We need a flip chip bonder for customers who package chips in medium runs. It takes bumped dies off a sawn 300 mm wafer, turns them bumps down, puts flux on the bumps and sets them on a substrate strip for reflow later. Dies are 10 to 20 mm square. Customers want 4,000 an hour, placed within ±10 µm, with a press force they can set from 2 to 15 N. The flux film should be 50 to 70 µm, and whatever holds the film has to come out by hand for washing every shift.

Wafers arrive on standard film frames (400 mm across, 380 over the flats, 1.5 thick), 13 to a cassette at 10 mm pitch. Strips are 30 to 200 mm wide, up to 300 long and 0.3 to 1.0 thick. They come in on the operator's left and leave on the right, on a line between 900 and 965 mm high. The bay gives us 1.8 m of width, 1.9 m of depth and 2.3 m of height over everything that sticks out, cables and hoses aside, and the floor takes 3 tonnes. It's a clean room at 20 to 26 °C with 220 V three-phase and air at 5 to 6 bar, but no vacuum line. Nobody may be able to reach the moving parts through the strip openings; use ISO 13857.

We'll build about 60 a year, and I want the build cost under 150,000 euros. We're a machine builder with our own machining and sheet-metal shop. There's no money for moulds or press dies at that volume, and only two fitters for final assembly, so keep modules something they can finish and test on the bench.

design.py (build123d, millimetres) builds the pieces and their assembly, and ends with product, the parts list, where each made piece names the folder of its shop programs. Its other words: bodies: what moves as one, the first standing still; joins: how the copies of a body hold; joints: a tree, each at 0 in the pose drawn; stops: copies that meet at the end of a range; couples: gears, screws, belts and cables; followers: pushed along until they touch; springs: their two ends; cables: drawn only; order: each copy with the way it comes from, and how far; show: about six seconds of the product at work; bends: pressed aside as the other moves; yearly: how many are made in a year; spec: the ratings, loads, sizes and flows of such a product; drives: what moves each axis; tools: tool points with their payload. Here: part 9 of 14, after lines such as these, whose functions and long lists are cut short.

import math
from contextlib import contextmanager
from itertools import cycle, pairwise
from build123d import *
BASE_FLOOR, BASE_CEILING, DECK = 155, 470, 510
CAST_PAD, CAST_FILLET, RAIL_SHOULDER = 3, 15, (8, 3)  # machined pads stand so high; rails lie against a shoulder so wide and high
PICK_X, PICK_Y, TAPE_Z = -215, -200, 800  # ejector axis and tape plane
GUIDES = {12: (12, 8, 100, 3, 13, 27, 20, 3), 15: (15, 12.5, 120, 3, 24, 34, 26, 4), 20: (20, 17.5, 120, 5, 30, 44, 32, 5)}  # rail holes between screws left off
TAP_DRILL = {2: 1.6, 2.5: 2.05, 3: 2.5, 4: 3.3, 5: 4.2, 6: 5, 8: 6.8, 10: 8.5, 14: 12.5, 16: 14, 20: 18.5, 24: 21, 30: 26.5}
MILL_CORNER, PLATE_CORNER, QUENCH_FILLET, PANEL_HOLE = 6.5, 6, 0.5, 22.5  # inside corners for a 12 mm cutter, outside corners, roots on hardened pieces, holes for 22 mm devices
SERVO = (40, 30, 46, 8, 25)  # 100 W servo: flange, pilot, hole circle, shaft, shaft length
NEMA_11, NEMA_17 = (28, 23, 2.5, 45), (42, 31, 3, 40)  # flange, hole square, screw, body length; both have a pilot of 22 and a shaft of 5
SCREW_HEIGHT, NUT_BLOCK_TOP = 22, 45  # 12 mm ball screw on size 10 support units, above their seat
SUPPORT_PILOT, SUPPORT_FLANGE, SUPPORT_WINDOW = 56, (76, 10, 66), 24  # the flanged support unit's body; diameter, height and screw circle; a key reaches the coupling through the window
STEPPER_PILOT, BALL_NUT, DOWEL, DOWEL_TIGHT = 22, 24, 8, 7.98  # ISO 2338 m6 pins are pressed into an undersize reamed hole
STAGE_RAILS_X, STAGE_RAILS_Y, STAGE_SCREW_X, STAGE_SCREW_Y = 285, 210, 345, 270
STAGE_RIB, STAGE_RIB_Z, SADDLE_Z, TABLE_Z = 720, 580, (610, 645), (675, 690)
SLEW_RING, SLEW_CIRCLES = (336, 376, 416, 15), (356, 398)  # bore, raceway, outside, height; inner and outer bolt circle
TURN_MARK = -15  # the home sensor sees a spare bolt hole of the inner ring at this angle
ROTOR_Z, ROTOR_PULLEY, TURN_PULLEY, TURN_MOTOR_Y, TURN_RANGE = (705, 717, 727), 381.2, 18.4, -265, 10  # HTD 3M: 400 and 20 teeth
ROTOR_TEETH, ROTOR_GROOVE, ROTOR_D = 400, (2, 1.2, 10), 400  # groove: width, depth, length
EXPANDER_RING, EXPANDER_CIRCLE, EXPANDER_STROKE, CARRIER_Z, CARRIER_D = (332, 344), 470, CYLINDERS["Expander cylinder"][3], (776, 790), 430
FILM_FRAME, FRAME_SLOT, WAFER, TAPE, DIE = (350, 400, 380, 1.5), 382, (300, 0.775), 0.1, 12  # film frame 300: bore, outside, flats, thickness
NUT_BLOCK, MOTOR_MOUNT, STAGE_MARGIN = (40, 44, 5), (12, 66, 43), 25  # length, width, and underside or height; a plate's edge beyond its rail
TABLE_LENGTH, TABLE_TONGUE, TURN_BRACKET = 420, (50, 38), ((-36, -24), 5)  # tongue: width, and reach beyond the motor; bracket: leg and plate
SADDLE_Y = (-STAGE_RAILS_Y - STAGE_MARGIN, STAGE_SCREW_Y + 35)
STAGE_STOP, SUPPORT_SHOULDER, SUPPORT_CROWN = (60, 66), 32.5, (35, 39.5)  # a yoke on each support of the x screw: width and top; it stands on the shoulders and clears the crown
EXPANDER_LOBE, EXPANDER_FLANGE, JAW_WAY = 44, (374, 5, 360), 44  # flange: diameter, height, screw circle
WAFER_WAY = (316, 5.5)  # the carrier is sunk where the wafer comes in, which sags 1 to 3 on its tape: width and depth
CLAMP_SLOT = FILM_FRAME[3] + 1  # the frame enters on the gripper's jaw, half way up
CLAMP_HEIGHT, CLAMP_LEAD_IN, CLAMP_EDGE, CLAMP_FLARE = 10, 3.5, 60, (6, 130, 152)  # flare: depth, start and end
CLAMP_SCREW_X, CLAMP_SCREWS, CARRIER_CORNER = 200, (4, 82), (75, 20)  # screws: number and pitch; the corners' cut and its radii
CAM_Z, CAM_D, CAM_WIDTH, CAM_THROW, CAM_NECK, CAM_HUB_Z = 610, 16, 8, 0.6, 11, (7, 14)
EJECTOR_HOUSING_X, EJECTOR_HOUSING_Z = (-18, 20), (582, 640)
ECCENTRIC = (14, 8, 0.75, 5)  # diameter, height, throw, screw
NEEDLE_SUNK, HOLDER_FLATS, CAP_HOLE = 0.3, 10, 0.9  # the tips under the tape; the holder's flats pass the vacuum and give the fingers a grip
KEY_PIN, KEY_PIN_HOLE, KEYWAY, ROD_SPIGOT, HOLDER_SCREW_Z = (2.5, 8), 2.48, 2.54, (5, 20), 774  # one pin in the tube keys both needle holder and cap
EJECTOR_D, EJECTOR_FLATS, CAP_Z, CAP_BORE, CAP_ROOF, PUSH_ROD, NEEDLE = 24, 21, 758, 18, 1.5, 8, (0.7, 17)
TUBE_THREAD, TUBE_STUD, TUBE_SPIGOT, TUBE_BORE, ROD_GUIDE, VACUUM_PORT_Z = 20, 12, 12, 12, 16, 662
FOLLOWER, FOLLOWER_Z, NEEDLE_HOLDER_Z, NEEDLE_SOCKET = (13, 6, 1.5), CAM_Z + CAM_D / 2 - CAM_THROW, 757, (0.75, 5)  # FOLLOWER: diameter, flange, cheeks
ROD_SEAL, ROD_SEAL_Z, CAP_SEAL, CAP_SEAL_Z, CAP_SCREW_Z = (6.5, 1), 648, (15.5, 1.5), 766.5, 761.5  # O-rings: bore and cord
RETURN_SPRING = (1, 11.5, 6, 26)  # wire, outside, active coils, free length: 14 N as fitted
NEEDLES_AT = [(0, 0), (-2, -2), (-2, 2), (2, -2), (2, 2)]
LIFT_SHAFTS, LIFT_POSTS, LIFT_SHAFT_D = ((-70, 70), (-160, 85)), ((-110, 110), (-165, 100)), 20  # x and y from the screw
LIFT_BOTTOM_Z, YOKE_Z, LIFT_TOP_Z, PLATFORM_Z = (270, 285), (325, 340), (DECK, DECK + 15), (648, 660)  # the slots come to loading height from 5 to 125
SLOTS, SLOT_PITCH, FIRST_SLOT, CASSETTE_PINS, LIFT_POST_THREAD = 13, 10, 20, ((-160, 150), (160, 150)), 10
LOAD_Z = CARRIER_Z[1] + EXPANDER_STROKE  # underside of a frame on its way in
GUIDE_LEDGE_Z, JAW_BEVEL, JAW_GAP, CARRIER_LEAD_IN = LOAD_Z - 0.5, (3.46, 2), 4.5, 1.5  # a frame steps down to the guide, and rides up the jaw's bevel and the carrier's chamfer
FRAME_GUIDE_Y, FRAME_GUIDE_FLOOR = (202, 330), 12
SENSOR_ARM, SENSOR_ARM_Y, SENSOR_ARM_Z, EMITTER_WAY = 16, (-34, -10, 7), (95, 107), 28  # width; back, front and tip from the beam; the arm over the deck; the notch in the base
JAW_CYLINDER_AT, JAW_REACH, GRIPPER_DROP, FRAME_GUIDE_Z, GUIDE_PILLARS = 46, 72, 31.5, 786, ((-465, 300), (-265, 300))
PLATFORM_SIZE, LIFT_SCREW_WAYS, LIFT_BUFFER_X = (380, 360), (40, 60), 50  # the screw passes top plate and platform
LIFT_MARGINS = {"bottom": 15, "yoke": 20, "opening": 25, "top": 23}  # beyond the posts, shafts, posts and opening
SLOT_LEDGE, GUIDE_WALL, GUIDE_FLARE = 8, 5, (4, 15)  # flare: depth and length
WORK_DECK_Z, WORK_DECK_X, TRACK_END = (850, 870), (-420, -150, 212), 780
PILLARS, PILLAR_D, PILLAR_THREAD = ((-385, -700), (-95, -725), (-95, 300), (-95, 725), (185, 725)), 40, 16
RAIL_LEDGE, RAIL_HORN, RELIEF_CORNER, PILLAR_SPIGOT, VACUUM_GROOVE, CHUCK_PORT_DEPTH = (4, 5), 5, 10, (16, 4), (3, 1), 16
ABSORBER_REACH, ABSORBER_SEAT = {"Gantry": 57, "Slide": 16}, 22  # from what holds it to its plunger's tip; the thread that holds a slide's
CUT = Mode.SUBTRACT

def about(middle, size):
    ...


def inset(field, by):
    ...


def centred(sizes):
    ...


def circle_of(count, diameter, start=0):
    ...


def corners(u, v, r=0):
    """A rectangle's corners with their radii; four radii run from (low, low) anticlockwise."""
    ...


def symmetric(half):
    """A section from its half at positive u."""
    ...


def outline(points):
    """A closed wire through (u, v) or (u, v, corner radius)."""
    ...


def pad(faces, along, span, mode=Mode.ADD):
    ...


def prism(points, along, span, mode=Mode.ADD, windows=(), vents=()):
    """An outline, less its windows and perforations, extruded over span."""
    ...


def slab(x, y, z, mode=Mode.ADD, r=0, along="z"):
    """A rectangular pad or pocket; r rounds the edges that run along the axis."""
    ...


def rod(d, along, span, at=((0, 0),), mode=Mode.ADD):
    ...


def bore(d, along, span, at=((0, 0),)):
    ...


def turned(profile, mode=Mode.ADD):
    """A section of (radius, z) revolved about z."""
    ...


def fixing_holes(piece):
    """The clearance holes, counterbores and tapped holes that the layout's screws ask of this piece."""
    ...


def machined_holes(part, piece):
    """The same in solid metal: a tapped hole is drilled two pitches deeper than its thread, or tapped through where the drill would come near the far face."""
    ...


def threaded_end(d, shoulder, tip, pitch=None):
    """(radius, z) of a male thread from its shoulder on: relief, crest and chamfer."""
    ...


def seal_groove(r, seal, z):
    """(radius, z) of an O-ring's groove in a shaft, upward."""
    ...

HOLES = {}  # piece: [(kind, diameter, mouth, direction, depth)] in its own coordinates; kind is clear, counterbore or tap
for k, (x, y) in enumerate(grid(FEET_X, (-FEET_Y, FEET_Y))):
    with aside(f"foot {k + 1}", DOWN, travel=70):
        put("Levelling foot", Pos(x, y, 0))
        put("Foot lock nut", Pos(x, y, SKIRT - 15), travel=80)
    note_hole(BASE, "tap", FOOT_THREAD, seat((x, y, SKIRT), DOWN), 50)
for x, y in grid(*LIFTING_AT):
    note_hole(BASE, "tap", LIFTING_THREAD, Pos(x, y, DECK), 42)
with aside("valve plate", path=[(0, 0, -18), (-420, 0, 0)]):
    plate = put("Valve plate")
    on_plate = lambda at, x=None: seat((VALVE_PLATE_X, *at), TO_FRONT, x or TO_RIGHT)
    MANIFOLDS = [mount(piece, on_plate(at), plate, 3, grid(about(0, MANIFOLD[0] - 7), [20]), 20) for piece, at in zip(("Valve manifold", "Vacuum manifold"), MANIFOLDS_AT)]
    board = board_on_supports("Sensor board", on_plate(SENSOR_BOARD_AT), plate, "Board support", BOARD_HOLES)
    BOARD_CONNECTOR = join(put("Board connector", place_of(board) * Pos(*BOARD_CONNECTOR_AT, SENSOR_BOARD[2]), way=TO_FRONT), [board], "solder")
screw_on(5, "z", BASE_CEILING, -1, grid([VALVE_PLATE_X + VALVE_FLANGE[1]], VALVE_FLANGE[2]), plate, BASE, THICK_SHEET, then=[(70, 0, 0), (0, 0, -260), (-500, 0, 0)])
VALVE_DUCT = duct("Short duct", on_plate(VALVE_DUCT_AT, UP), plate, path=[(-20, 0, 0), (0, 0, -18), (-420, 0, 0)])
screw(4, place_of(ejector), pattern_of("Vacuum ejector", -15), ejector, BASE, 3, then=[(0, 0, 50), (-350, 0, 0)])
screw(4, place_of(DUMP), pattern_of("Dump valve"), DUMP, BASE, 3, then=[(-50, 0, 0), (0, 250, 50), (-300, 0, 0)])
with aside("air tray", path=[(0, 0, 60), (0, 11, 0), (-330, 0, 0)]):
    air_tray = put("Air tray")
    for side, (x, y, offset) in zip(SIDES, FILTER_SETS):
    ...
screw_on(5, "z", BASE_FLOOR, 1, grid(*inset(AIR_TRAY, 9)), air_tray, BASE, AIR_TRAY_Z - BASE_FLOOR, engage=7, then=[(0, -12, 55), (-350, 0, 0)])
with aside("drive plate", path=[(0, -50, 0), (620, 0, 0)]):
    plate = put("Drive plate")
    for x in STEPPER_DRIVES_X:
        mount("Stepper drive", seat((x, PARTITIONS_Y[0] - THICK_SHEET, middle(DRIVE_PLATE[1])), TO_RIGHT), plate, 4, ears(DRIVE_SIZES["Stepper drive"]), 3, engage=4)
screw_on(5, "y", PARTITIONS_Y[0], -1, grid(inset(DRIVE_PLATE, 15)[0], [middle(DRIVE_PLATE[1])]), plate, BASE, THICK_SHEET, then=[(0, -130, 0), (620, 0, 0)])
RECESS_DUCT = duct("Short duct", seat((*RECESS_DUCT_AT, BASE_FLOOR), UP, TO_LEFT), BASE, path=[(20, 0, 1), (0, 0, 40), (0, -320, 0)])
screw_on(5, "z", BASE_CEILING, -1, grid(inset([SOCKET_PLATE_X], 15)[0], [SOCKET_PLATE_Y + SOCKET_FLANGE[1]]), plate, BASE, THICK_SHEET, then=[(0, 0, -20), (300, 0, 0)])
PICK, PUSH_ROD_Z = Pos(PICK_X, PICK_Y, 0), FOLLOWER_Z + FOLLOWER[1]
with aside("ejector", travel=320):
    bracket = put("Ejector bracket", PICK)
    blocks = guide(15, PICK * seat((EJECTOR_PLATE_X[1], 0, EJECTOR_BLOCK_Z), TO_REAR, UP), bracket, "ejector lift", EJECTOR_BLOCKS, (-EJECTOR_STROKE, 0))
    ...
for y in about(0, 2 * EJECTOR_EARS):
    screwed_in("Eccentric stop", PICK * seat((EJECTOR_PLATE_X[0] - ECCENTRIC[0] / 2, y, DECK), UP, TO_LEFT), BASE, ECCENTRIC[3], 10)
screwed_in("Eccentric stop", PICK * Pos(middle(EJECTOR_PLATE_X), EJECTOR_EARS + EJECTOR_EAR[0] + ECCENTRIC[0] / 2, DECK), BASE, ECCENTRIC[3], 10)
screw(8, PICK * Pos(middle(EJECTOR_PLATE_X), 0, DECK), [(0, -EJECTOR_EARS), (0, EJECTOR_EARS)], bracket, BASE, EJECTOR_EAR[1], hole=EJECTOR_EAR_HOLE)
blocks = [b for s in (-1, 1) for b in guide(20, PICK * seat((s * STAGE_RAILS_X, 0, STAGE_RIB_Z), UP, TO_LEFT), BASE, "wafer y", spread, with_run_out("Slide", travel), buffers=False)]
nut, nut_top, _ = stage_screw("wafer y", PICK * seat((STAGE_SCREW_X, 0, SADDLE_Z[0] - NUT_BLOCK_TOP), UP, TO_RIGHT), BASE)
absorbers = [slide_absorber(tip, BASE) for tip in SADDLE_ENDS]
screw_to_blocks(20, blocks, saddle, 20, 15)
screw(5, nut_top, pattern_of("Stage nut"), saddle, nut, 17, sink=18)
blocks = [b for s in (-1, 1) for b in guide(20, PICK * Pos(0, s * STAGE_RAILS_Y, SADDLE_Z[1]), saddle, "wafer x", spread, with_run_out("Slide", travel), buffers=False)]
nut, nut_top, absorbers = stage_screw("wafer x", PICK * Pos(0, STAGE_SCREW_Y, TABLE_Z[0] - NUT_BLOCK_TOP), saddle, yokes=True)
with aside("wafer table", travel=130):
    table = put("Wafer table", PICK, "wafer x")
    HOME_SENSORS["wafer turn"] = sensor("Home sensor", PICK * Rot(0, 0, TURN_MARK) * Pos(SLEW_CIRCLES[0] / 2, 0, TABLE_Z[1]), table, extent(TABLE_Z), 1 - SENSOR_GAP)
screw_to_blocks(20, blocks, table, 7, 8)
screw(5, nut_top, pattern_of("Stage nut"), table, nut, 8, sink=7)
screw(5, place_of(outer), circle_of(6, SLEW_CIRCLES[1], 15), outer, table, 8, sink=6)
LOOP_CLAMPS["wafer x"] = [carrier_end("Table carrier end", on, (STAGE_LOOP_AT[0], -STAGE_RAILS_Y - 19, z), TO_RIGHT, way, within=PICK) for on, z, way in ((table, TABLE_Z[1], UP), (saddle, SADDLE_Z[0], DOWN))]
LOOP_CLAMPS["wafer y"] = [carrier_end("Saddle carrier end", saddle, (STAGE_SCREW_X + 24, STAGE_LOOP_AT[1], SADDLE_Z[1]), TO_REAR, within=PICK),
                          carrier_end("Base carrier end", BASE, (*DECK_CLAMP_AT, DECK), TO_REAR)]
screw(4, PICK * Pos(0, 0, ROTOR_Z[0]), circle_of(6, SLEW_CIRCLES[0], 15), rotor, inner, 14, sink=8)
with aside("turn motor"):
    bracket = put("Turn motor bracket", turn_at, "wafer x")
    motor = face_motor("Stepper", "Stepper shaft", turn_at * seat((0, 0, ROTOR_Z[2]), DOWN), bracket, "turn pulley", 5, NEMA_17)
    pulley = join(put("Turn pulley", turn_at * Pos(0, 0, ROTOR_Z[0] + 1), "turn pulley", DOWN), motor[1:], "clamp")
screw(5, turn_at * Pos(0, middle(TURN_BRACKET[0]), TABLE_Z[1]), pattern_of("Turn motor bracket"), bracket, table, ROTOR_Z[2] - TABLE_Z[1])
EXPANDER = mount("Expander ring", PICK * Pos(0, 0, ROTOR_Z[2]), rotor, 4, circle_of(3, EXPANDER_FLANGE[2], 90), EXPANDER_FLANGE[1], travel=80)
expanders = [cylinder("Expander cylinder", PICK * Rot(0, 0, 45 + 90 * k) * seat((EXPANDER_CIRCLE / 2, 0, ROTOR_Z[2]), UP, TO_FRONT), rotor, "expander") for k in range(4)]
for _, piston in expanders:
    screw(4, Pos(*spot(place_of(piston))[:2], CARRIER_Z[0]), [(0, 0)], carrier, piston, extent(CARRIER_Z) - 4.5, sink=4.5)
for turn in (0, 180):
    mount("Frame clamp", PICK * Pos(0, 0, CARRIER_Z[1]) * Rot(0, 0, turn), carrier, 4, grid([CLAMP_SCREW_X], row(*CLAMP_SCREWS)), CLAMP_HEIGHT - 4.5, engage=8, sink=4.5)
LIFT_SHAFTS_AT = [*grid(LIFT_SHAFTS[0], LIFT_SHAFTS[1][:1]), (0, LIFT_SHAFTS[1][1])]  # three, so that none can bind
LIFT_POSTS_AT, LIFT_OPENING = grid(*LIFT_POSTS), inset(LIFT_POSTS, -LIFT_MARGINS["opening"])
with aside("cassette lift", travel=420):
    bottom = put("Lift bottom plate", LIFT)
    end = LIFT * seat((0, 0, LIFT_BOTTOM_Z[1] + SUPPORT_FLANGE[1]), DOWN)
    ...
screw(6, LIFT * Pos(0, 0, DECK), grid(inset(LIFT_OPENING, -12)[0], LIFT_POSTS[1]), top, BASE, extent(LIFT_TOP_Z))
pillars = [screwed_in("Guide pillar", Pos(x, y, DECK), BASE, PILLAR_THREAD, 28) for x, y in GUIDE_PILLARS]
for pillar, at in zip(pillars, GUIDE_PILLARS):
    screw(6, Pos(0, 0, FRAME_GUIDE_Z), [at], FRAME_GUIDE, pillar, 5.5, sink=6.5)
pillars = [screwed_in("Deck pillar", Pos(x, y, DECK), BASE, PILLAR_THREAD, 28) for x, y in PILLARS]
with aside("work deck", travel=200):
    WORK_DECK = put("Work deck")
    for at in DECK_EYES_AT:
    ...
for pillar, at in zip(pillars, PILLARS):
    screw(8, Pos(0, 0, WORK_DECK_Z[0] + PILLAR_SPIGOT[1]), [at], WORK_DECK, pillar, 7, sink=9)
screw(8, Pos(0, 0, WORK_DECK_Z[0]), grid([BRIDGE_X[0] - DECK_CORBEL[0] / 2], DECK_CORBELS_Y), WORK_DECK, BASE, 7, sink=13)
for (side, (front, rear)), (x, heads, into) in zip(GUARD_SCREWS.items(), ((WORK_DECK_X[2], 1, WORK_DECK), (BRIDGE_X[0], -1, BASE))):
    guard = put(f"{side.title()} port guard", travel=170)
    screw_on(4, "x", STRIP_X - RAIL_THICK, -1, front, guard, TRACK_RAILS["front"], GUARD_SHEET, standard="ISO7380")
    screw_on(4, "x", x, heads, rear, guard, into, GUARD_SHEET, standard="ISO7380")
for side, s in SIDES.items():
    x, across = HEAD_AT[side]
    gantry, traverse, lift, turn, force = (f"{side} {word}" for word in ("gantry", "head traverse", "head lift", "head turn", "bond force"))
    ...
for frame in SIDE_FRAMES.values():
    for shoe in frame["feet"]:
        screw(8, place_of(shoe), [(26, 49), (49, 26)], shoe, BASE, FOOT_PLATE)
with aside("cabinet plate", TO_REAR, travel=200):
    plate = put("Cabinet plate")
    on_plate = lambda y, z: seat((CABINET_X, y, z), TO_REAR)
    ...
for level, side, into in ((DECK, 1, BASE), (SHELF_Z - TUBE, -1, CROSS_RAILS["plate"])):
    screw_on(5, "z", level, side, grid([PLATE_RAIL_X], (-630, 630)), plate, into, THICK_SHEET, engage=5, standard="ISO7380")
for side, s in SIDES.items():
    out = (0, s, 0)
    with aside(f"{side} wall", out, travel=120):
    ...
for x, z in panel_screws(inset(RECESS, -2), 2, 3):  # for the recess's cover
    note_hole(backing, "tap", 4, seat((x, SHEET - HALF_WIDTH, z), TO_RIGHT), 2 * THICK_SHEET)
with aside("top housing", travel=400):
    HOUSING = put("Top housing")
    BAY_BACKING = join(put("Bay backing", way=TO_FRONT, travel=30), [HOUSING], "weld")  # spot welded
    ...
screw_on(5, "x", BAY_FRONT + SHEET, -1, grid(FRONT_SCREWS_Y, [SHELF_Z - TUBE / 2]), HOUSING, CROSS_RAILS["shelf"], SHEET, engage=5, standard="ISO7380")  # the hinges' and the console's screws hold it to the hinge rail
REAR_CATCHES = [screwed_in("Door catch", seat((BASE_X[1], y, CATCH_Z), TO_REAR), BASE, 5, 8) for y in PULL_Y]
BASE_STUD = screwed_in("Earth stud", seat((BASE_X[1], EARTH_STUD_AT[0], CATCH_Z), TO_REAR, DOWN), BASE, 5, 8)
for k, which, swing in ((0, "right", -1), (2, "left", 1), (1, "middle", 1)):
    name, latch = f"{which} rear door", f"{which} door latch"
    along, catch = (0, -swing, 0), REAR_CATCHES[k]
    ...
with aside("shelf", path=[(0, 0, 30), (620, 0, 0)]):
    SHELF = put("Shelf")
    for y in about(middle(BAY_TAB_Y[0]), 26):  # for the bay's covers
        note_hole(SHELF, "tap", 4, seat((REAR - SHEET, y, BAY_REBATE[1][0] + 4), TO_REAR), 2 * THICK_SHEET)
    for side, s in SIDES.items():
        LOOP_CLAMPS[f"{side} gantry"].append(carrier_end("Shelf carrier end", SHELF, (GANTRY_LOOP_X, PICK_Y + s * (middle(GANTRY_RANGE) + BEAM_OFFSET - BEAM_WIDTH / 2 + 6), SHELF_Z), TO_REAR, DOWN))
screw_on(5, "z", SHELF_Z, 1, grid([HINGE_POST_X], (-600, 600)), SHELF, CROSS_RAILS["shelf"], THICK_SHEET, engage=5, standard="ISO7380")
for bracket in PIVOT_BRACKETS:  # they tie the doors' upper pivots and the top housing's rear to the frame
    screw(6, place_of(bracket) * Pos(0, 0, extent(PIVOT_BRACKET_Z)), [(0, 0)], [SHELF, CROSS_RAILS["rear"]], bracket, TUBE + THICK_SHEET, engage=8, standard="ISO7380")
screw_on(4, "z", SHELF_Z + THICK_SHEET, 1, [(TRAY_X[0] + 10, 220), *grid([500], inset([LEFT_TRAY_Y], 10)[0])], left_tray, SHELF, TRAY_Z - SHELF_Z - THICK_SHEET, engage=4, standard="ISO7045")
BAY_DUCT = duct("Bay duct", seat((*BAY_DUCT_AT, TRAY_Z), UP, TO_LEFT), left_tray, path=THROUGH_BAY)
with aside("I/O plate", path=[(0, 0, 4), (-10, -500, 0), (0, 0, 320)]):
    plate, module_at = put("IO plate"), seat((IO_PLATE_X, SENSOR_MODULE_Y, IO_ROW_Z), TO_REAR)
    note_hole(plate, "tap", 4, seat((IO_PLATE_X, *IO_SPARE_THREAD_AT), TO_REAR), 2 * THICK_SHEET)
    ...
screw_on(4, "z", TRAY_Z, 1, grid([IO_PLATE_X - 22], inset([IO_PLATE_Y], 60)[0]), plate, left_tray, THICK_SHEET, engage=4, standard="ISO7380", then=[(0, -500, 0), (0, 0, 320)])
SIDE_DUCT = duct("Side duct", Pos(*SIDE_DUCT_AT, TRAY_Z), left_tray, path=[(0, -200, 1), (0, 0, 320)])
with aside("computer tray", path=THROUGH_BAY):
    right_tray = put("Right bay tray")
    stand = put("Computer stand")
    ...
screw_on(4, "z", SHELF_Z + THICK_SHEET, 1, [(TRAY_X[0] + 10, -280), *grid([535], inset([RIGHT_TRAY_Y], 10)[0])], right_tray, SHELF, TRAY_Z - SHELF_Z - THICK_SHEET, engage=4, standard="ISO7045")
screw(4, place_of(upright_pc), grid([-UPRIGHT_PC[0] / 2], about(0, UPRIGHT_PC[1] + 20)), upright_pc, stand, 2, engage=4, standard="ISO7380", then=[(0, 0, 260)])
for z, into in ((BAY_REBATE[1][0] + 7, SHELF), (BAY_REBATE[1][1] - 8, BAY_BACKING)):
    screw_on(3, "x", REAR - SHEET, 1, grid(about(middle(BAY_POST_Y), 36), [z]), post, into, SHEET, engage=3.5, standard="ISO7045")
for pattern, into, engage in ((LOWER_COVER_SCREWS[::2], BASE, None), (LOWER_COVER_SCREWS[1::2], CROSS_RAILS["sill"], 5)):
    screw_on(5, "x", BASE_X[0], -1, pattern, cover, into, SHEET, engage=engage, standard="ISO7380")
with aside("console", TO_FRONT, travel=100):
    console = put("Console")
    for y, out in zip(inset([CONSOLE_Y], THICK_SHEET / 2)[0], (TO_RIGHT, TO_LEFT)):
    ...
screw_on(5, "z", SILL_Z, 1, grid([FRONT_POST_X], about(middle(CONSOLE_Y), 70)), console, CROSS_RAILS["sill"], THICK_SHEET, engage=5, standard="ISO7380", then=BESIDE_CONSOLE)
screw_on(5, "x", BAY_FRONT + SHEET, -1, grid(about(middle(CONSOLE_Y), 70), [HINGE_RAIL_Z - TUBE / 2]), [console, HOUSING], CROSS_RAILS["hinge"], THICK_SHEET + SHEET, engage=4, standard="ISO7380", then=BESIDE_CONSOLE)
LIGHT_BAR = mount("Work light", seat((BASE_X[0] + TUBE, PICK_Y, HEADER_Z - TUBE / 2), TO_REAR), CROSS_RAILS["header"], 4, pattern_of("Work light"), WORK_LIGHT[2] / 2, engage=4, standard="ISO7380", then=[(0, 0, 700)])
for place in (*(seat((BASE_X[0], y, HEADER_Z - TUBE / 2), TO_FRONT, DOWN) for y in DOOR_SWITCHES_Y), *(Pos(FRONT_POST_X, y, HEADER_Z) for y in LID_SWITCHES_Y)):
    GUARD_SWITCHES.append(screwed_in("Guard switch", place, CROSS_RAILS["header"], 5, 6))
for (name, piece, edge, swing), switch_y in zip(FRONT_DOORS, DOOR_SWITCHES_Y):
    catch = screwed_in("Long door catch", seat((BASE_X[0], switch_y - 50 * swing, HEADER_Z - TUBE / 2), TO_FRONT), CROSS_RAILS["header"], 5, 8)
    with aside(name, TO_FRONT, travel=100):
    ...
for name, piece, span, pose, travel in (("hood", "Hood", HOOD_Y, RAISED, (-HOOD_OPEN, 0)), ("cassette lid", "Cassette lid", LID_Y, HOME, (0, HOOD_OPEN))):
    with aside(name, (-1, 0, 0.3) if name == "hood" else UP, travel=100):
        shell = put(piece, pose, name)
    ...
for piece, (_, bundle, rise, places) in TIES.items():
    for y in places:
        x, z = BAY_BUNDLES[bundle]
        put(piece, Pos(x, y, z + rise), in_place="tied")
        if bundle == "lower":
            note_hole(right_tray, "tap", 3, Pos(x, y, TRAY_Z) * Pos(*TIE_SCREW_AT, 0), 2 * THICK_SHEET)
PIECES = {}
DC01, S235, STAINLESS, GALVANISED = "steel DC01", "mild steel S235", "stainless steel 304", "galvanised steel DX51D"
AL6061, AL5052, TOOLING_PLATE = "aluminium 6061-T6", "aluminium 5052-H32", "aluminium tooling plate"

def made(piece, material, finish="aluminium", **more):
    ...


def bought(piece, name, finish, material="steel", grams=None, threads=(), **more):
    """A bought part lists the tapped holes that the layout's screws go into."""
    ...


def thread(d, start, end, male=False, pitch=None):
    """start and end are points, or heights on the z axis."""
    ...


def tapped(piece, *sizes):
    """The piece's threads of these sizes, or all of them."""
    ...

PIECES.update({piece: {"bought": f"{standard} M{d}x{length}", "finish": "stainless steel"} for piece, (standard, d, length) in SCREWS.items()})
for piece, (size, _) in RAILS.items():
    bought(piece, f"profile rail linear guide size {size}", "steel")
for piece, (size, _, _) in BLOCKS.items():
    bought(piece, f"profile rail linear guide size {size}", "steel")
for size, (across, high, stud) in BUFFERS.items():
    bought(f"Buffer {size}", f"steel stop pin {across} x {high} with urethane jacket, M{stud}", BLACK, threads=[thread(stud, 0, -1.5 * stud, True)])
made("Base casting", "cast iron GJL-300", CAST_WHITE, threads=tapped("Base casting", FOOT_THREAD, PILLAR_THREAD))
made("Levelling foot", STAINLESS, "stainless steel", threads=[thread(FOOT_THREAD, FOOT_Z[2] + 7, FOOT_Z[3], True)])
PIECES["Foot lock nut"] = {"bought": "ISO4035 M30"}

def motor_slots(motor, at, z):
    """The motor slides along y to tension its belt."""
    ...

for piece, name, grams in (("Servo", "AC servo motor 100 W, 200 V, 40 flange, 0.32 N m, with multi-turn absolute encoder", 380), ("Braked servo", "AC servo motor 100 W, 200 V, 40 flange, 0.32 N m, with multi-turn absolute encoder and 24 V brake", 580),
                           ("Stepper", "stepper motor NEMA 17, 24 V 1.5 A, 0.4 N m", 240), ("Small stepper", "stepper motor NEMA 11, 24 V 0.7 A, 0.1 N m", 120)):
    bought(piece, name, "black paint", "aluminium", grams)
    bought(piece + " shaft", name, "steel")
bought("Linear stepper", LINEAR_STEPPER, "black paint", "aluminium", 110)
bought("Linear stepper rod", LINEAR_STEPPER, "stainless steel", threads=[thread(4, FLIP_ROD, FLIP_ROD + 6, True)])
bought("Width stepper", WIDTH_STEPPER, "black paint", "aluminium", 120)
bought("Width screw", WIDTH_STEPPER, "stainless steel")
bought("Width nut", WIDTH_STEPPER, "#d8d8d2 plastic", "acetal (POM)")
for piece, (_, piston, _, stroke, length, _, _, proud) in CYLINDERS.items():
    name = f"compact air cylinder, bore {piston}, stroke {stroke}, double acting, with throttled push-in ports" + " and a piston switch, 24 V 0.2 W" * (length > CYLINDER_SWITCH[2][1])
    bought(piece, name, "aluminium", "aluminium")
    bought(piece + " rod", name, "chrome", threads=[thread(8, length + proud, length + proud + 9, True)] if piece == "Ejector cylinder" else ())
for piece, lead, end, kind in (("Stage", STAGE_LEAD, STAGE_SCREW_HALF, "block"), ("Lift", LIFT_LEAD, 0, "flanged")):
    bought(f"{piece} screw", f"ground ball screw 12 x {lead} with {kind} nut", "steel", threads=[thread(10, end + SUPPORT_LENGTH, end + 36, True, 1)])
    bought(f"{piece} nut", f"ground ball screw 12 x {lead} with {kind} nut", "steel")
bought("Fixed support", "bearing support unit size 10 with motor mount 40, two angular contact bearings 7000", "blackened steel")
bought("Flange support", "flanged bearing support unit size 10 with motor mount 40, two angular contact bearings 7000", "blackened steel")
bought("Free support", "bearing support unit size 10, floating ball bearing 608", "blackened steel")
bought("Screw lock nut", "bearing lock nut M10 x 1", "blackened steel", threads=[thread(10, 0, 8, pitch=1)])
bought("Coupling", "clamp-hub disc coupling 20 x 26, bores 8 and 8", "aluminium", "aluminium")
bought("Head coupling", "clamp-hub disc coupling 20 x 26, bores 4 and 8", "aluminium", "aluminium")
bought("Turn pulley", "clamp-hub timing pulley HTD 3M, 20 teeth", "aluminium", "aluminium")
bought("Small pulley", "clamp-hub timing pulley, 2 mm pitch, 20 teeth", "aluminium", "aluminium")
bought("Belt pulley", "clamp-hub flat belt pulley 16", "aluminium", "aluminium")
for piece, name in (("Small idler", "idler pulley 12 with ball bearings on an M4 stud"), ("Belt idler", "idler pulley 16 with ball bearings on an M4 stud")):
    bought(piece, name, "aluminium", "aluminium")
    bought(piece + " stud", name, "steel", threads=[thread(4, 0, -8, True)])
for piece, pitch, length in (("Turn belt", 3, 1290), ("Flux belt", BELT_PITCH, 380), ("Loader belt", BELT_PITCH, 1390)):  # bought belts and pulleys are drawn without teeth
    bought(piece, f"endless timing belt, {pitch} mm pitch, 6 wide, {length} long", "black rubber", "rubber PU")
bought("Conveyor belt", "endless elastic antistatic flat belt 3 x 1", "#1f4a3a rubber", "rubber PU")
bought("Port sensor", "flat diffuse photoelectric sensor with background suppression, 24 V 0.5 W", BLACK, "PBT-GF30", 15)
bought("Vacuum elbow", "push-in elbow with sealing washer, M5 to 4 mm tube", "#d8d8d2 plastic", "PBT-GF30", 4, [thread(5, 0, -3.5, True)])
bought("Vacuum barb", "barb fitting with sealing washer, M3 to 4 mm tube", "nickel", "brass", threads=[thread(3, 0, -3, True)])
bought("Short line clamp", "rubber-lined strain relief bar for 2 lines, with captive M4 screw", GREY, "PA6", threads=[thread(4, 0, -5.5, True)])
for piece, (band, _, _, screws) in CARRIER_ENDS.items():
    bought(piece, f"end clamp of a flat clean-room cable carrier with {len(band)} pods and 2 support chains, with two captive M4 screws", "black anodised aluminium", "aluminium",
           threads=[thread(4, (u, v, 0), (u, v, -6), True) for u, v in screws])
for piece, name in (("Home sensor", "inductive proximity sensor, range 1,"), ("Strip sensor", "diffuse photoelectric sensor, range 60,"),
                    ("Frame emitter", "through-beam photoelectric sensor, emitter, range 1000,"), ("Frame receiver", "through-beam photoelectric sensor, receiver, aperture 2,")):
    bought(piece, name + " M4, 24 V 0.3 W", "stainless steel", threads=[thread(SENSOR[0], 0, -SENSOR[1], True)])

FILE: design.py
ROD_LENGTH, ROD_STUD, TUBE_LENGTH, CAP_HEIGHT = NEEDLE_HOLDER_Z - PUSH_ROD_Z, 6, CAP_Z - EJECTOR_HOUSING_Z[1], TAPE_Z - TAPE - CAP_Z
NEEDLE_FLOOR = TAPE_Z - NEEDLE_SUNK - NEEDLE[1] - NEEDLE_HOLDER_Z
CAP_HOLES = NEEDLES_AT + circle_of(8, 10, 22.5) + circle_of(12, 15)
KEYWAY_FLOOR, KEYWAY_END_Z = EJECTOR_D / 2 - KEY_PIN[1] - 0.2, CAP_SCREW_Z + 1


def stud_socket(mouth=0, way=1):
    """M4, for a stud as long as the cam follower's."""
    bore(4, "z", (mouth, mouth + way * (ROD_STUD + 1.5)))
    bore(TAP_DRILL[4], "z", (mouth, mouth + way * (ROD_STUD + 3)))


def make_cam_follower():
    """Its cheeks straddle the cam."""
    d, flange, cheeks = FOLLOWER
    with BuildPart() as part:
        turned([(0, -cheeks), (d / 2, -cheeks), (d / 2, flange), *threaded_end(4, flange, flange + ROD_STUD), (0, flange + ROD_STUD)])
        slab(about(0, CAM_WIDTH + 0.3), about(0, d), (-cheeks, 0), CUT)
    return part.part


def make_push_rod():
    r, spigot, tip = PUSH_ROD / 2 - 0.015, ROD_SPIGOT[0] / 2 - 0.02, ROD_LENGTH + ROD_SPIGOT[1]
    with BuildPart() as part:
        turned([(0, 0), (r, 0), *seal_groove(r, ROD_SEAL, ROD_SEAL_Z - PUSH_ROD_Z), (r, ROD_LENGTH - 1), (r - 0.5, ROD_LENGTH), (spigot, ROD_LENGTH), (spigot, tip - 0.5), (spigot - 0.5, tip), (0, tip)])
        stud_socket()
    return part.part


def make_ejector_tube():
    r, spigot, top, spring_room = EJECTOR_D / 2, CAP_BORE / 2 - 0.02, TUBE_LENGTH + TUBE_SPIGOT, FOLLOWER[0] / 2
    outside = [*threaded_end(TUBE_THREAD, 0, -TUBE_STUD, 1)[::-1], (r, 0), (r, TUBE_LENGTH), (spigot, TUBE_LENGTH), *seal_groove(spigot, CAP_SEAL, CAP_SEAL_Z - EJECTOR_HOUSING_Z[1]), (spigot, top - 1), (spigot - 0.5, top)]
    inside = [(TUBE_BORE / 2, top), (TUBE_BORE / 2, ROD_GUIDE), (PUSH_ROD / 2, ROD_GUIDE), (PUSH_ROD / 2, 0.7), (PUSH_ROD / 2 + 0.4, 0), (spring_room, 0), (spring_room, -TUBE_STUD)]
    with BuildPart() as part:
        turned(outside + inside)
        for s in (-1, 1):  # spanner flats; one seats the vacuum elbow
            slab((s * EJECTOR_FLATS / 2, s * r), (-r, r), about(VACUUM_PORT_Z - EJECTOR_HOUSING_Z[1], 16), CUT)
        bore(KEY_PIN_HOLE, "y", (0, r), [(0, CAP_SCREW_Z - EJECTOR_HOUSING_Z[1])])
        machined_holes(part, "Ejector tube")
    return part.part


def keyway(y, end):
    """For the tube's pin; it is open at the piece's lower end."""
    slab(about(0, KEYWAY), y, (-KEYWAY, end + KEYWAY / 2), CUT, r=KEY_PIN[0] / 2, along="y")


def make_needle_holder():
    """A change part: with the cap off, it stands out of the tube with its set screw."""
    hole, depth = NEEDLE_SOCKET
    with BuildPart() as part:
        rod(TUBE_BORE - 0.06, "z", (0, NEEDLE_FLOOR + depth))
        slab(about(0, HOLDER_FLATS), about(0, TUBE_BORE), (0, NEEDLE_FLOOR + depth), Mode.INTERSECT)
        bore(ROD_SPIGOT[0], "z", (0, ROD_SPIGOT[1] + 1.5))
        keyway((KEYWAY_FLOOR, TUBE_BORE), KEYWAY_END_Z - NEEDLE_HOLDER_Z)
        bore(hole, "z", (NEEDLE_FLOOR, NEEDLE_FLOOR + depth), NEEDLES_AT)
        machined_holes(part, "Needle holder")
    return part.part


def make_needle():
    with BuildPart() as part:
        turned([(0, 0), (NEEDLE[0] / 2, 0), (NEEDLE[0] / 2, NEEDLE[1] - 2.5), (0.05, NEEDLE[1]), (0, NEEDLE[1])])
    return part.part


def make_ejector_cap():
    r, ceiling = CAP_BORE / 2, CAP_HEIGHT - CAP_ROOF
    with BuildPart() as part:
        turned([(r + 0.5, 0), (EJECTOR_D / 2, 0), (EJECTOR_D / 2, CAP_HEIGHT, 1), (0, CAP_HEIGHT), (0, ceiling), (r, ceiling), (r, 1.2)])
        bore(CAP_HOLE, "z", (ceiling, CAP_HEIGHT), CAP_HOLES)
        keyway((0, EJECTOR_D), KEYWAY_END_Z - CAP_Z)  # it takes the pin before the roof reaches the needles
        machined_holes(part, "Ejector cap")
    return part.part


def make_return_spring():
    wire, outside, _, _ = RETURN_SPRING
    return make_spacer(outside, outside - 2 * wire, EJECTOR_HOUSING_Z[1] - PUSH_ROD_Z)


made("Ejector bracket", S235, "nickel")
made("Ejector foot", AL6061)
made("Ejector housing", AL6061, threads=[thread(TUBE_THREAD, EJECTOR_HOUSING_Z[1], CAM_Z + SERVO[1] / 2, pitch=1)])
made("Needle cam", "tool steel O1", "steel")
made("Cam follower", "tool steel O1", "steel", threads=[thread(4, FOLLOWER[1], FOLLOWER[1] + ROD_STUD, True)])
made("Push rod", "stainless steel 440C", "stainless steel", threads=[thread(4, 0, ROD_STUD + 1.5)])
made("Ejector tube", "bronze CuSn12", "bronze", threads=[thread(TUBE_THREAD, 0, -TUBE_STUD, True, 1)])
made("Needle holder", "stainless steel 303", "stainless steel")
made("Ejector cap", "stainless steel 303", "stainless steel")
made("Return spring", "spring steel", "steel")
bought("Needle", "ejector needle 0.7 x 17, carbide", "steel", "tungsten carbide")
bought("Eccentric stop", "hardened eccentric locating stop 14, throw 0.75, with captive M5 screw", "blackened steel", threads=[thread(ECCENTRIC[3], 0, -1.5 * ECCENTRIC[3], True)])
PIECES["Set screw"] = {"bought": "ISO4026 M3x4"}
PIECES["Key pin"] = {"bought": f"ISO2338 {KEY_PIN[0]}x{KEY_PIN[1]}"}
PIECES.update({piece: {"bought": f"ORING {inside}x{cord}"} for piece, (inside, cord) in (("Rod seal", ROD_SEAL), ("Cap seal", CAP_SEAL))})


# ---- Wafer stage
def make_stage_nut():
    length, width, underside = NUT_BLOCK
    with BuildPart() as part:
        slab(about(0, width), (underside - SCREW_HEIGHT, NUT_BLOCK_TOP - SCREW_HEIGHT), about(0, length), r=(3, 3, 0, 0))
        bore(12.06, "z", about(0, length))
        fixing_holes("Stage nut")
    return part.part


def make_stage_stop():
    length, (width, top), (crown, crown_top) = ABSORBER_SEAT, STAGE_STOP, SUPPORT_CROWN
    with BuildPart() as part:
        slab((0, length), about(0, width), (SUPPORT_SHOULDER, top))
        slab((0, length), about(0, crown), (SUPPORT_SHOULDER, crown_top), CUT)
        machined_holes(part, "Stage stop")
    return part.part


SADDLE_X, SADDLE_WINDOW = (-347, STAGE_SCREW_X + 30), (about(0, 2 * STAGE_RAILS_X - 70), about(0, 2 * STAGE_RAILS_Y - 50))


def make_stage_saddle():
    z = (SADDLE_Z[0], SADDLE_Z[1] + RAIL_SHOULDER[1])
    with BuildPart() as part:
        slab(SADDLE_X, SADDLE_Y, z, r=10)
        slab(*SADDLE_WINDOW, z, CUT, r=20)
        slab(SADDLE_X, (-STAGE_RAILS_Y - GUIDES[20][0] / 2, SADDLE_Y[1]), (SADDLE_Z[1], z[1]), CUT)  # rail seats, with one shoulder
        slab(SADDLE_X, (-SADDLE_Y[0], SADDLE_Y[1]), (TABLE_Z[0] - NUT_BLOCK_TOP, z[1]), CUT)  # seat of the ball screw's supports
        machined_holes(part, "Stage saddle")
    return part.part


def make_wafer_table():
    edge, nut, motor, end, tongue = STAGE_RAILS_Y + STAGE_MARGIN, STAGE_SCREW_Y + STAGE_MARGIN, TURN_MOTOR_Y - TABLE_TONGUE[1], TABLE_LENGTH / 2, TABLE_TONGUE[0] / 2
    with BuildPart() as part:
        prism(symmetric([(tongue, motor, 5), (tongue, -edge, 10), (end, -edge, 20), (end, edge, 45), (tongue, edge, 10), (tongue, nut, 5)]), "z", TABLE_Z)
        bore(SLEW_RING[0], "z", TABLE_Z)
        machined_holes(part, "Wafer table")
    return part.part


def raceway(play):
    r, high = SLEW_RING[1] / 2 + play, SLEW_RING[3]
    return [(r, high / 2 - 3), (r + 3, high / 2), (r, high / 2 + 3)]


def make_slewing_outer_ring():
    r, outside, top = SLEW_RING[1] / 2 + 0.04, SLEW_RING[2] / 2, SLEW_RING[3] - 1
    with BuildPart() as part:
        turned([(r, 0), *raceway(0.04), (r, top), (outside, top), (outside, 0)])
        fixing_holes("Slewing outer ring")
    return part.part


def make_slewing_inner_ring():
    r, inside, top = SLEW_RING[1] / 2 - 0.04, SLEW_RING[0] / 2, SLEW_RING[3]
    with BuildPart() as part:
        turned([(r, 1), *raceway(-0.04), (r, top), (inside, top), (inside, 1)])
        bore(4, "z", (1, top), circle_of(1, SLEW_CIRCLES[0], TURN_MARK))
        fixing_holes("Slewing inner ring")
    return part.part


def lobed_disc(d, z):
    """A disc with a lobe for each expander cylinder."""
    with BuildSketch() as plan:
        Circle(d / 2)
        for turn in (45, 135):
            RectangleRounded(EXPANDER_CIRCLE + EXPANDER_LOBE, EXPANDER_LOBE, 8, rotation=turn)
        fillet([v for v in plan.vertices() if abs(math.hypot(v.X, v.Y) - d / 2) < 0.01 and min(abs(v.X), abs(v.Y)) > 1], 10)
    pad(plan.faces(), "z", z)


def make_table_rotor():
    width, depth, length = ROTOR_GROOVE
    with BuildPart() as part:
        rod(ROTOR_PULLEY, "z", ROTOR_Z[:2])
        bore(width, "z", (ROTOR_Z[0], ROTOR_Z[0] + length), circle_of(ROTOR_TEETH, ROTOR_PULLEY - 2 * depth + width))
        lobed_disc(ROTOR_D, ROTOR_Z[1:])
        bore(SLEW_RING[0], "z", (ROTOR_Z[0], ROTOR_Z[2]))
        machined_holes(part, "Table rotor")
    return part.part


def make_turn_motor_bracket():
    ((back, leg), t), half, low, top = TURN_BRACKET, NEMA_17[0] / 2, TABLE_Z[1], ROTOR_Z[2]
    with BuildPart() as part:
        prism([(back, low), (leg, low), (leg, top - t), (half, top - t), (half, top), (back, top)], "x", (-half, half))
        motor_slots(NEMA_17, (0, 0), (top - t, top))
        machined_holes(part, "Turn motor bracket")
    return part.part


def make_expander_ring():
    inside, outside, top = EXPANDER_RING[0] / 2, EXPANDER_RING[1] / 2, TAPE_Z - TAPE - ROTOR_Z[2]
    flange, high = EXPANDER_FLANGE[0] / 2, EXPANDER_FLANGE[1]
    with BuildPart() as part:
        turned([(inside, 0), (flange, 0), (flange, high), (outside, high, 1), (outside, top, 2), (inside, top, 2)])
        machined_holes(part, "Expander ring")
    return part.part


def carrier_plan():
    """The carrier's and its clamps' outline: a square with its corners cut off."""
    half, (cut, r) = CARRIER_D / 2, CARRIER_CORNER
    return symmetric([(half - cut, -half, r), (half, cut - half, r), (half, half - cut, r), (half - cut, half, r)])


def make_frame_carrier(lead_in=CARRIER_LEAD_IN):
    with BuildPart() as part:
        prism(carrier_plan(), "z", CARRIER_Z)
        if lead_in:
            chamfer(part.edges().group_by(Axis.Z)[-1], lead_in)
        bore(FILM_FRAME[0] + 2, "z", CARRIER_Z)
        way = [(JAW_WAY / 2, -CARRIER_D / 2), (JAW_WAY / 2, 0), (WAFER_WAY[0] / 2, 0), (WAFER_WAY[0] / 2, CARRIER_D / 2)]
        prism(symmetric(way), "z", (CARRIER_Z[1] - WAFER_WAY[1], CARRIER_Z[1]), CUT)  # wafer and gripper pass; only the frame's rim rides on the carrier
        machined_holes(part, "Frame carrier")
    return part.part


def make_frame_clamp():
    """Its foot is screwed down all along the frame's flat; the loader's gripper passes between the two clamps."""
    inside, outside, wall = FILM_FRAME[0] / 2 + 3, CARRIER_D / 2, FRAME_SLOT / 2
    flare, start, end = CLAMP_FLARE
    half = [(wall, start), (wall + flare, end), (wall + flare, outside), (0, outside)]
    with BuildPart() as part:
        prism(carrier_plan(), "z", (0, CLAMP_HEIGHT))
        chamfer(part.edges().group_by(Axis.Z)[0], CLAMP_LEAD_IN)
        bore(2 * inside, "z", (0, CLAMP_HEIGHT))
        slab((CLAMP_EDGE, CARRIER_D), about(0, CARRIER_D), (0, CLAMP_HEIGHT), Mode.INTERSECT)
        prism(half + [(x, -y) for x, y in half[::-1]], "z", (0, CLAMP_SLOT), CUT)  # frame slots 300, flared at both ends
        machined_holes(part, "Frame clamp")
    return part.part


def make_film_frame():
    hole, outside, flats, t = FILM_FRAME
    with BuildPart() as part:
        rod(outside, "z", (0, t))
        slab(about(0, flats), about(0, flats), (0, t), Mode.INTERSECT)
        bore(hole, "z", (0, t))
        for x in (-86, 76.2):
            prism([(x - 7, 190), (x, 177), (x + 7, 190)], "z", (0, t), CUT)
    return part.part


def make_dicing_tape():
    ring, frame, low = EXPANDER_RING[1] / 2, FILM_FRAME[0] / 2 - 0.3, CARRIER_Z[1]
    with BuildPart() as part:
        turned([(0, TAPE_Z - TAPE), (ring, TAPE_Z - TAPE), (frame, low), (frame + 10, low), (frame + 10, low + TAPE), (frame + 0.2, low + TAPE), (ring + 0.2, TAPE_Z), (0, TAPE_Z)])
    return part.part


def make_wafer():
    d, t = WAFER
    with BuildPart() as part:
        rod(d, "z", (0, t))
        streets = [about((k + 0.5) * DIE, 0.6) for k in range(-12, 12)]
        for cuts in ([corners(s, about(0, d)) for s in streets], [corners(about(0, d), s) for s in streets]):
            pad([Face(outline(c)) for c in cuts], "z", (t / 2, t), CUT)
    return part.part


for piece in ("Stage stop", "Turn motor bracket"):
    made(piece, AL6061)
for piece in ("Stage saddle", "Wafer table", "Table rotor"):
    made(piece, TOOLING_PLATE)
for piece in ("Expander ring", "Frame carrier", "Frame clamp"):
    made(piece, AL6061, "black anodised aluminium")
for piece in ("Slewing outer ring", "Slewing inner ring"):
    bought(piece, "crossed roller bearing 336 x 416 x 15 with bolt holes", "steel")
bought("Film frame", "film frame 300", "stainless steel", prop=True)
bought("Dicing tape", "dicing tape 0.1", "#7fb0d8 plastic", "PVC", prop=True)
bought("Wafer", "sawn wafer 300", "#4a4660 paint", "crystal silicon", 125, prop=True)


# ---- Cassette lift
def make_lift_bottom_plate():
    with BuildPart() as part:
        slab(*inset(LIFT_POSTS, -LIFT_MARGINS["bottom"]), LIFT_BOTTOM_Z, r=PLATE_CORNER)
        bore(SUPPORT_PILOT, "z", LIFT_BOTTOM_Z)
        machined_holes(part, "Lift bottom plate")
    return part.part


def make_lift_yoke():
    with BuildPart() as part:
        slab(*inset(LIFT_SHAFTS, -LIFT_MARGINS["yoke"]), YOKE_Z, r=PLATE_CORNER)
        bore(BALL_NUT, "z", YOKE_Z)
        machined_holes(part, "Lift yoke")
    return part.part


def make_lift_top_plate():
    with BuildPart() as part:
        slab(*inset(LIFT_OPENING, -LIFT_MARGINS["top"]), LIFT_TOP_Z, r=PLATE_CORNER)
        bore(LIFT_SCREW_WAYS[0], "z", LIFT_TOP_Z)
        bore(LIFT_SHAFT_D + 2, "z", LIFT_TOP_Z, LIFT_SHAFTS_AT)
        machined_holes(part, "Lift top plate")
    return part.part


def make_lift_platform():
    with BuildPart() as part:
        slab(*centred(PLATFORM_SIZE), PLATFORM_Z, r=PLATE_CORNER)
        bore(LIFT_SCREW_WAYS[1], "z", PLATFORM_Z)
        bore(DOWEL_TIGHT, "z", PLATFORM_Z, CASSETTE_PINS)
        machined_holes(part, "Lift platform")
    return part.part


def make_lift_shaft():
    r, length = LIFT_SHAFT_D / 2, PLATFORM_Z[0] - YOKE_Z[1]
    with BuildPart() as part:
        turned([(0, 0), (r - 1, 0), (r, 1), (r, length - 1), (r - 1, length), (0, length)])
        machined_holes(part, "Lift shaft")
    return part.part


PILLAR_STUDS, TOMMY_HOLE = {PILLAR_THREAD: 24, LIFT_POST_THREAD: 14}, (6, 35)  # diameter, and how far under the top

def pillar(piece, d, stud, length, spigot=()):
    """Screwed home by a bar through its cross hole."""
    r = d / 2
    with BuildPart() as part:
        turned([(0, -PILLAR_STUDS[stud]), *threaded_end(stud, 0, -PILLAR_STUDS[stud])[::-1], (r - 0.5, 0), (r, 0.5), (r, length - 0.5), (r - 0.5, length), *(spigot or [(0, length)])])
        bore(TOMMY_HOLE[0], "y", (-r, r), [(0, length - TOMMY_HOLE[1])])
        if piece in HOLES:
            machined_holes(part, piece)
    return part.part


def make_lift_post():
    return pillar("Lift post", LIFT_SHAFT_D, LIFT_POST_THREAD, LIFT_TOP_Z[0] - LIFT_BOTTOM_Z[1])


def make_guide_pillar():
    return pillar("Guide pillar", PILLAR_D, PILLAR_THREAD, FRAME_GUIDE_Z - DECK)


def make_deck_pillar():
    length, r = WORK_DECK_Z[0] - DECK, PILLAR_SPIGOT[0] / 2 - 0.03
    top = length + PILLAR_SPIGOT[1]
    return pillar("Deck pillar", PILLAR_D, PILLAR_THREAD, length, [(r, length), (r, top - 0.5), (r - 0.5, top), (0, top)])


def make_ball_bushing():
    with BuildPart() as part:
        slab((-21, 21), (-21, 21), (0, 8), r=5)
        rod(32, "z", (8, 80))
        bore(LIFT_SHAFT_D + 0.04, "z", (0, 80))
        fixing_holes("Ball bushing")
    return part.part


def make_cassette():
    y, high = (-192, 196), FIRST_SLOT + SLOTS * SLOT_PITCH + 15
    with BuildPart() as part:
        slab(about(0, FRAME_SLOT + 10), y, (0, high))
        slab(about(0, FRAME_SLOT - 2 * SLOT_LEDGE), (y[0], y[1] - 4), (4, high - 4), CUT)
        pad([Face(outline(corners(about(0, FRAME_SLOT), (z, z + 5)))) for z in range(FIRST_SLOT, FIRST_SLOT + SLOTS * SLOT_PITCH, SLOT_PITCH)], "y", (y[0], y[1] - 4), CUT)
        slab((-150, 150), y, (25, high - 25), CUT, r=15, along="y")
        slab((-130, 130), (-120, 120), (high - 4, high), CUT, r=30)
        bore(DOWEL + 0.3, "z", (0, 4), CASSETTE_PINS)
    return part.part


def make_sensor_arm():
    (back, front, tip), (under, top) = SENSOR_ARM_Y, SENSOR_ARM_Z
    with BuildPart() as part:
        prism([(back, 0), (front, 0), (front, under, MILL_CORNER), (tip, under), (tip, top), (back, top, PLATE_CORNER)], "x", about(0, SENSOR_ARM))
        machined_holes(part, "Sensor arm")
    return part.part


def make_frame_guide():
    y, wall, (flare, run), top = FRAME_GUIDE_Y, FRAME_SLOT / 2, GUIDE_FLARE, LOAD_Z + GUIDE_WALL
    with BuildPart() as part:
        slab(about(0, FRAME_SLOT + 2 * SLOT_LEDGE), y, (FRAME_GUIDE_Z, top))
        prism(symmetric([(wall + flare, y[0]), (wall, y[0] + run), (wall, y[1] - run), (wall + flare, y[1])]), "z", (GUIDE_LEDGE_Z, top), CUT)  # frame slots 300, flared at both ends
        slab(about(0, FRAME_SLOT - 2 * SLOT_LEDGE), y, (FRAME_GUIDE_Z + FRAME_GUIDE_FLOOR, GUIDE_LEDGE_Z), CUT)
        machined_holes(part, "Frame guide")
    return part.part


made("Lift bottom plate", AL6061, threads=tapped("Lift bottom plate", LIFT_POST_THREAD))
for piece in ("Lift yoke", "Lift top plate", "Lift platform", "Frame guide", "Sensor arm"):
    made(piece, AL6061)
made("Lift shaft", "hardened shaft steel", "chrome")
for piece, stud in (("Lift post", LIFT_POST_THREAD), ("Guide pillar", PILLAR_THREAD), ("Deck pillar", PILLAR_THREAD), ("Stop post", PILLAR_THREAD)):
    made(piece, "steel C45", "nickel", threads=[thread(stud, 0, -PILLAR_STUDS[stud], True)])
PIECES["Cassette pin"] = {"bought": f"ISO2338 {DOWEL}x14"}
bought("Ball bushing", "flanged linear ball bushing 20 x 32 x 80", "steel")
bought("Cassette", "cassette for 13 film frames 300", "aluminium", "aluminium", prop=True)
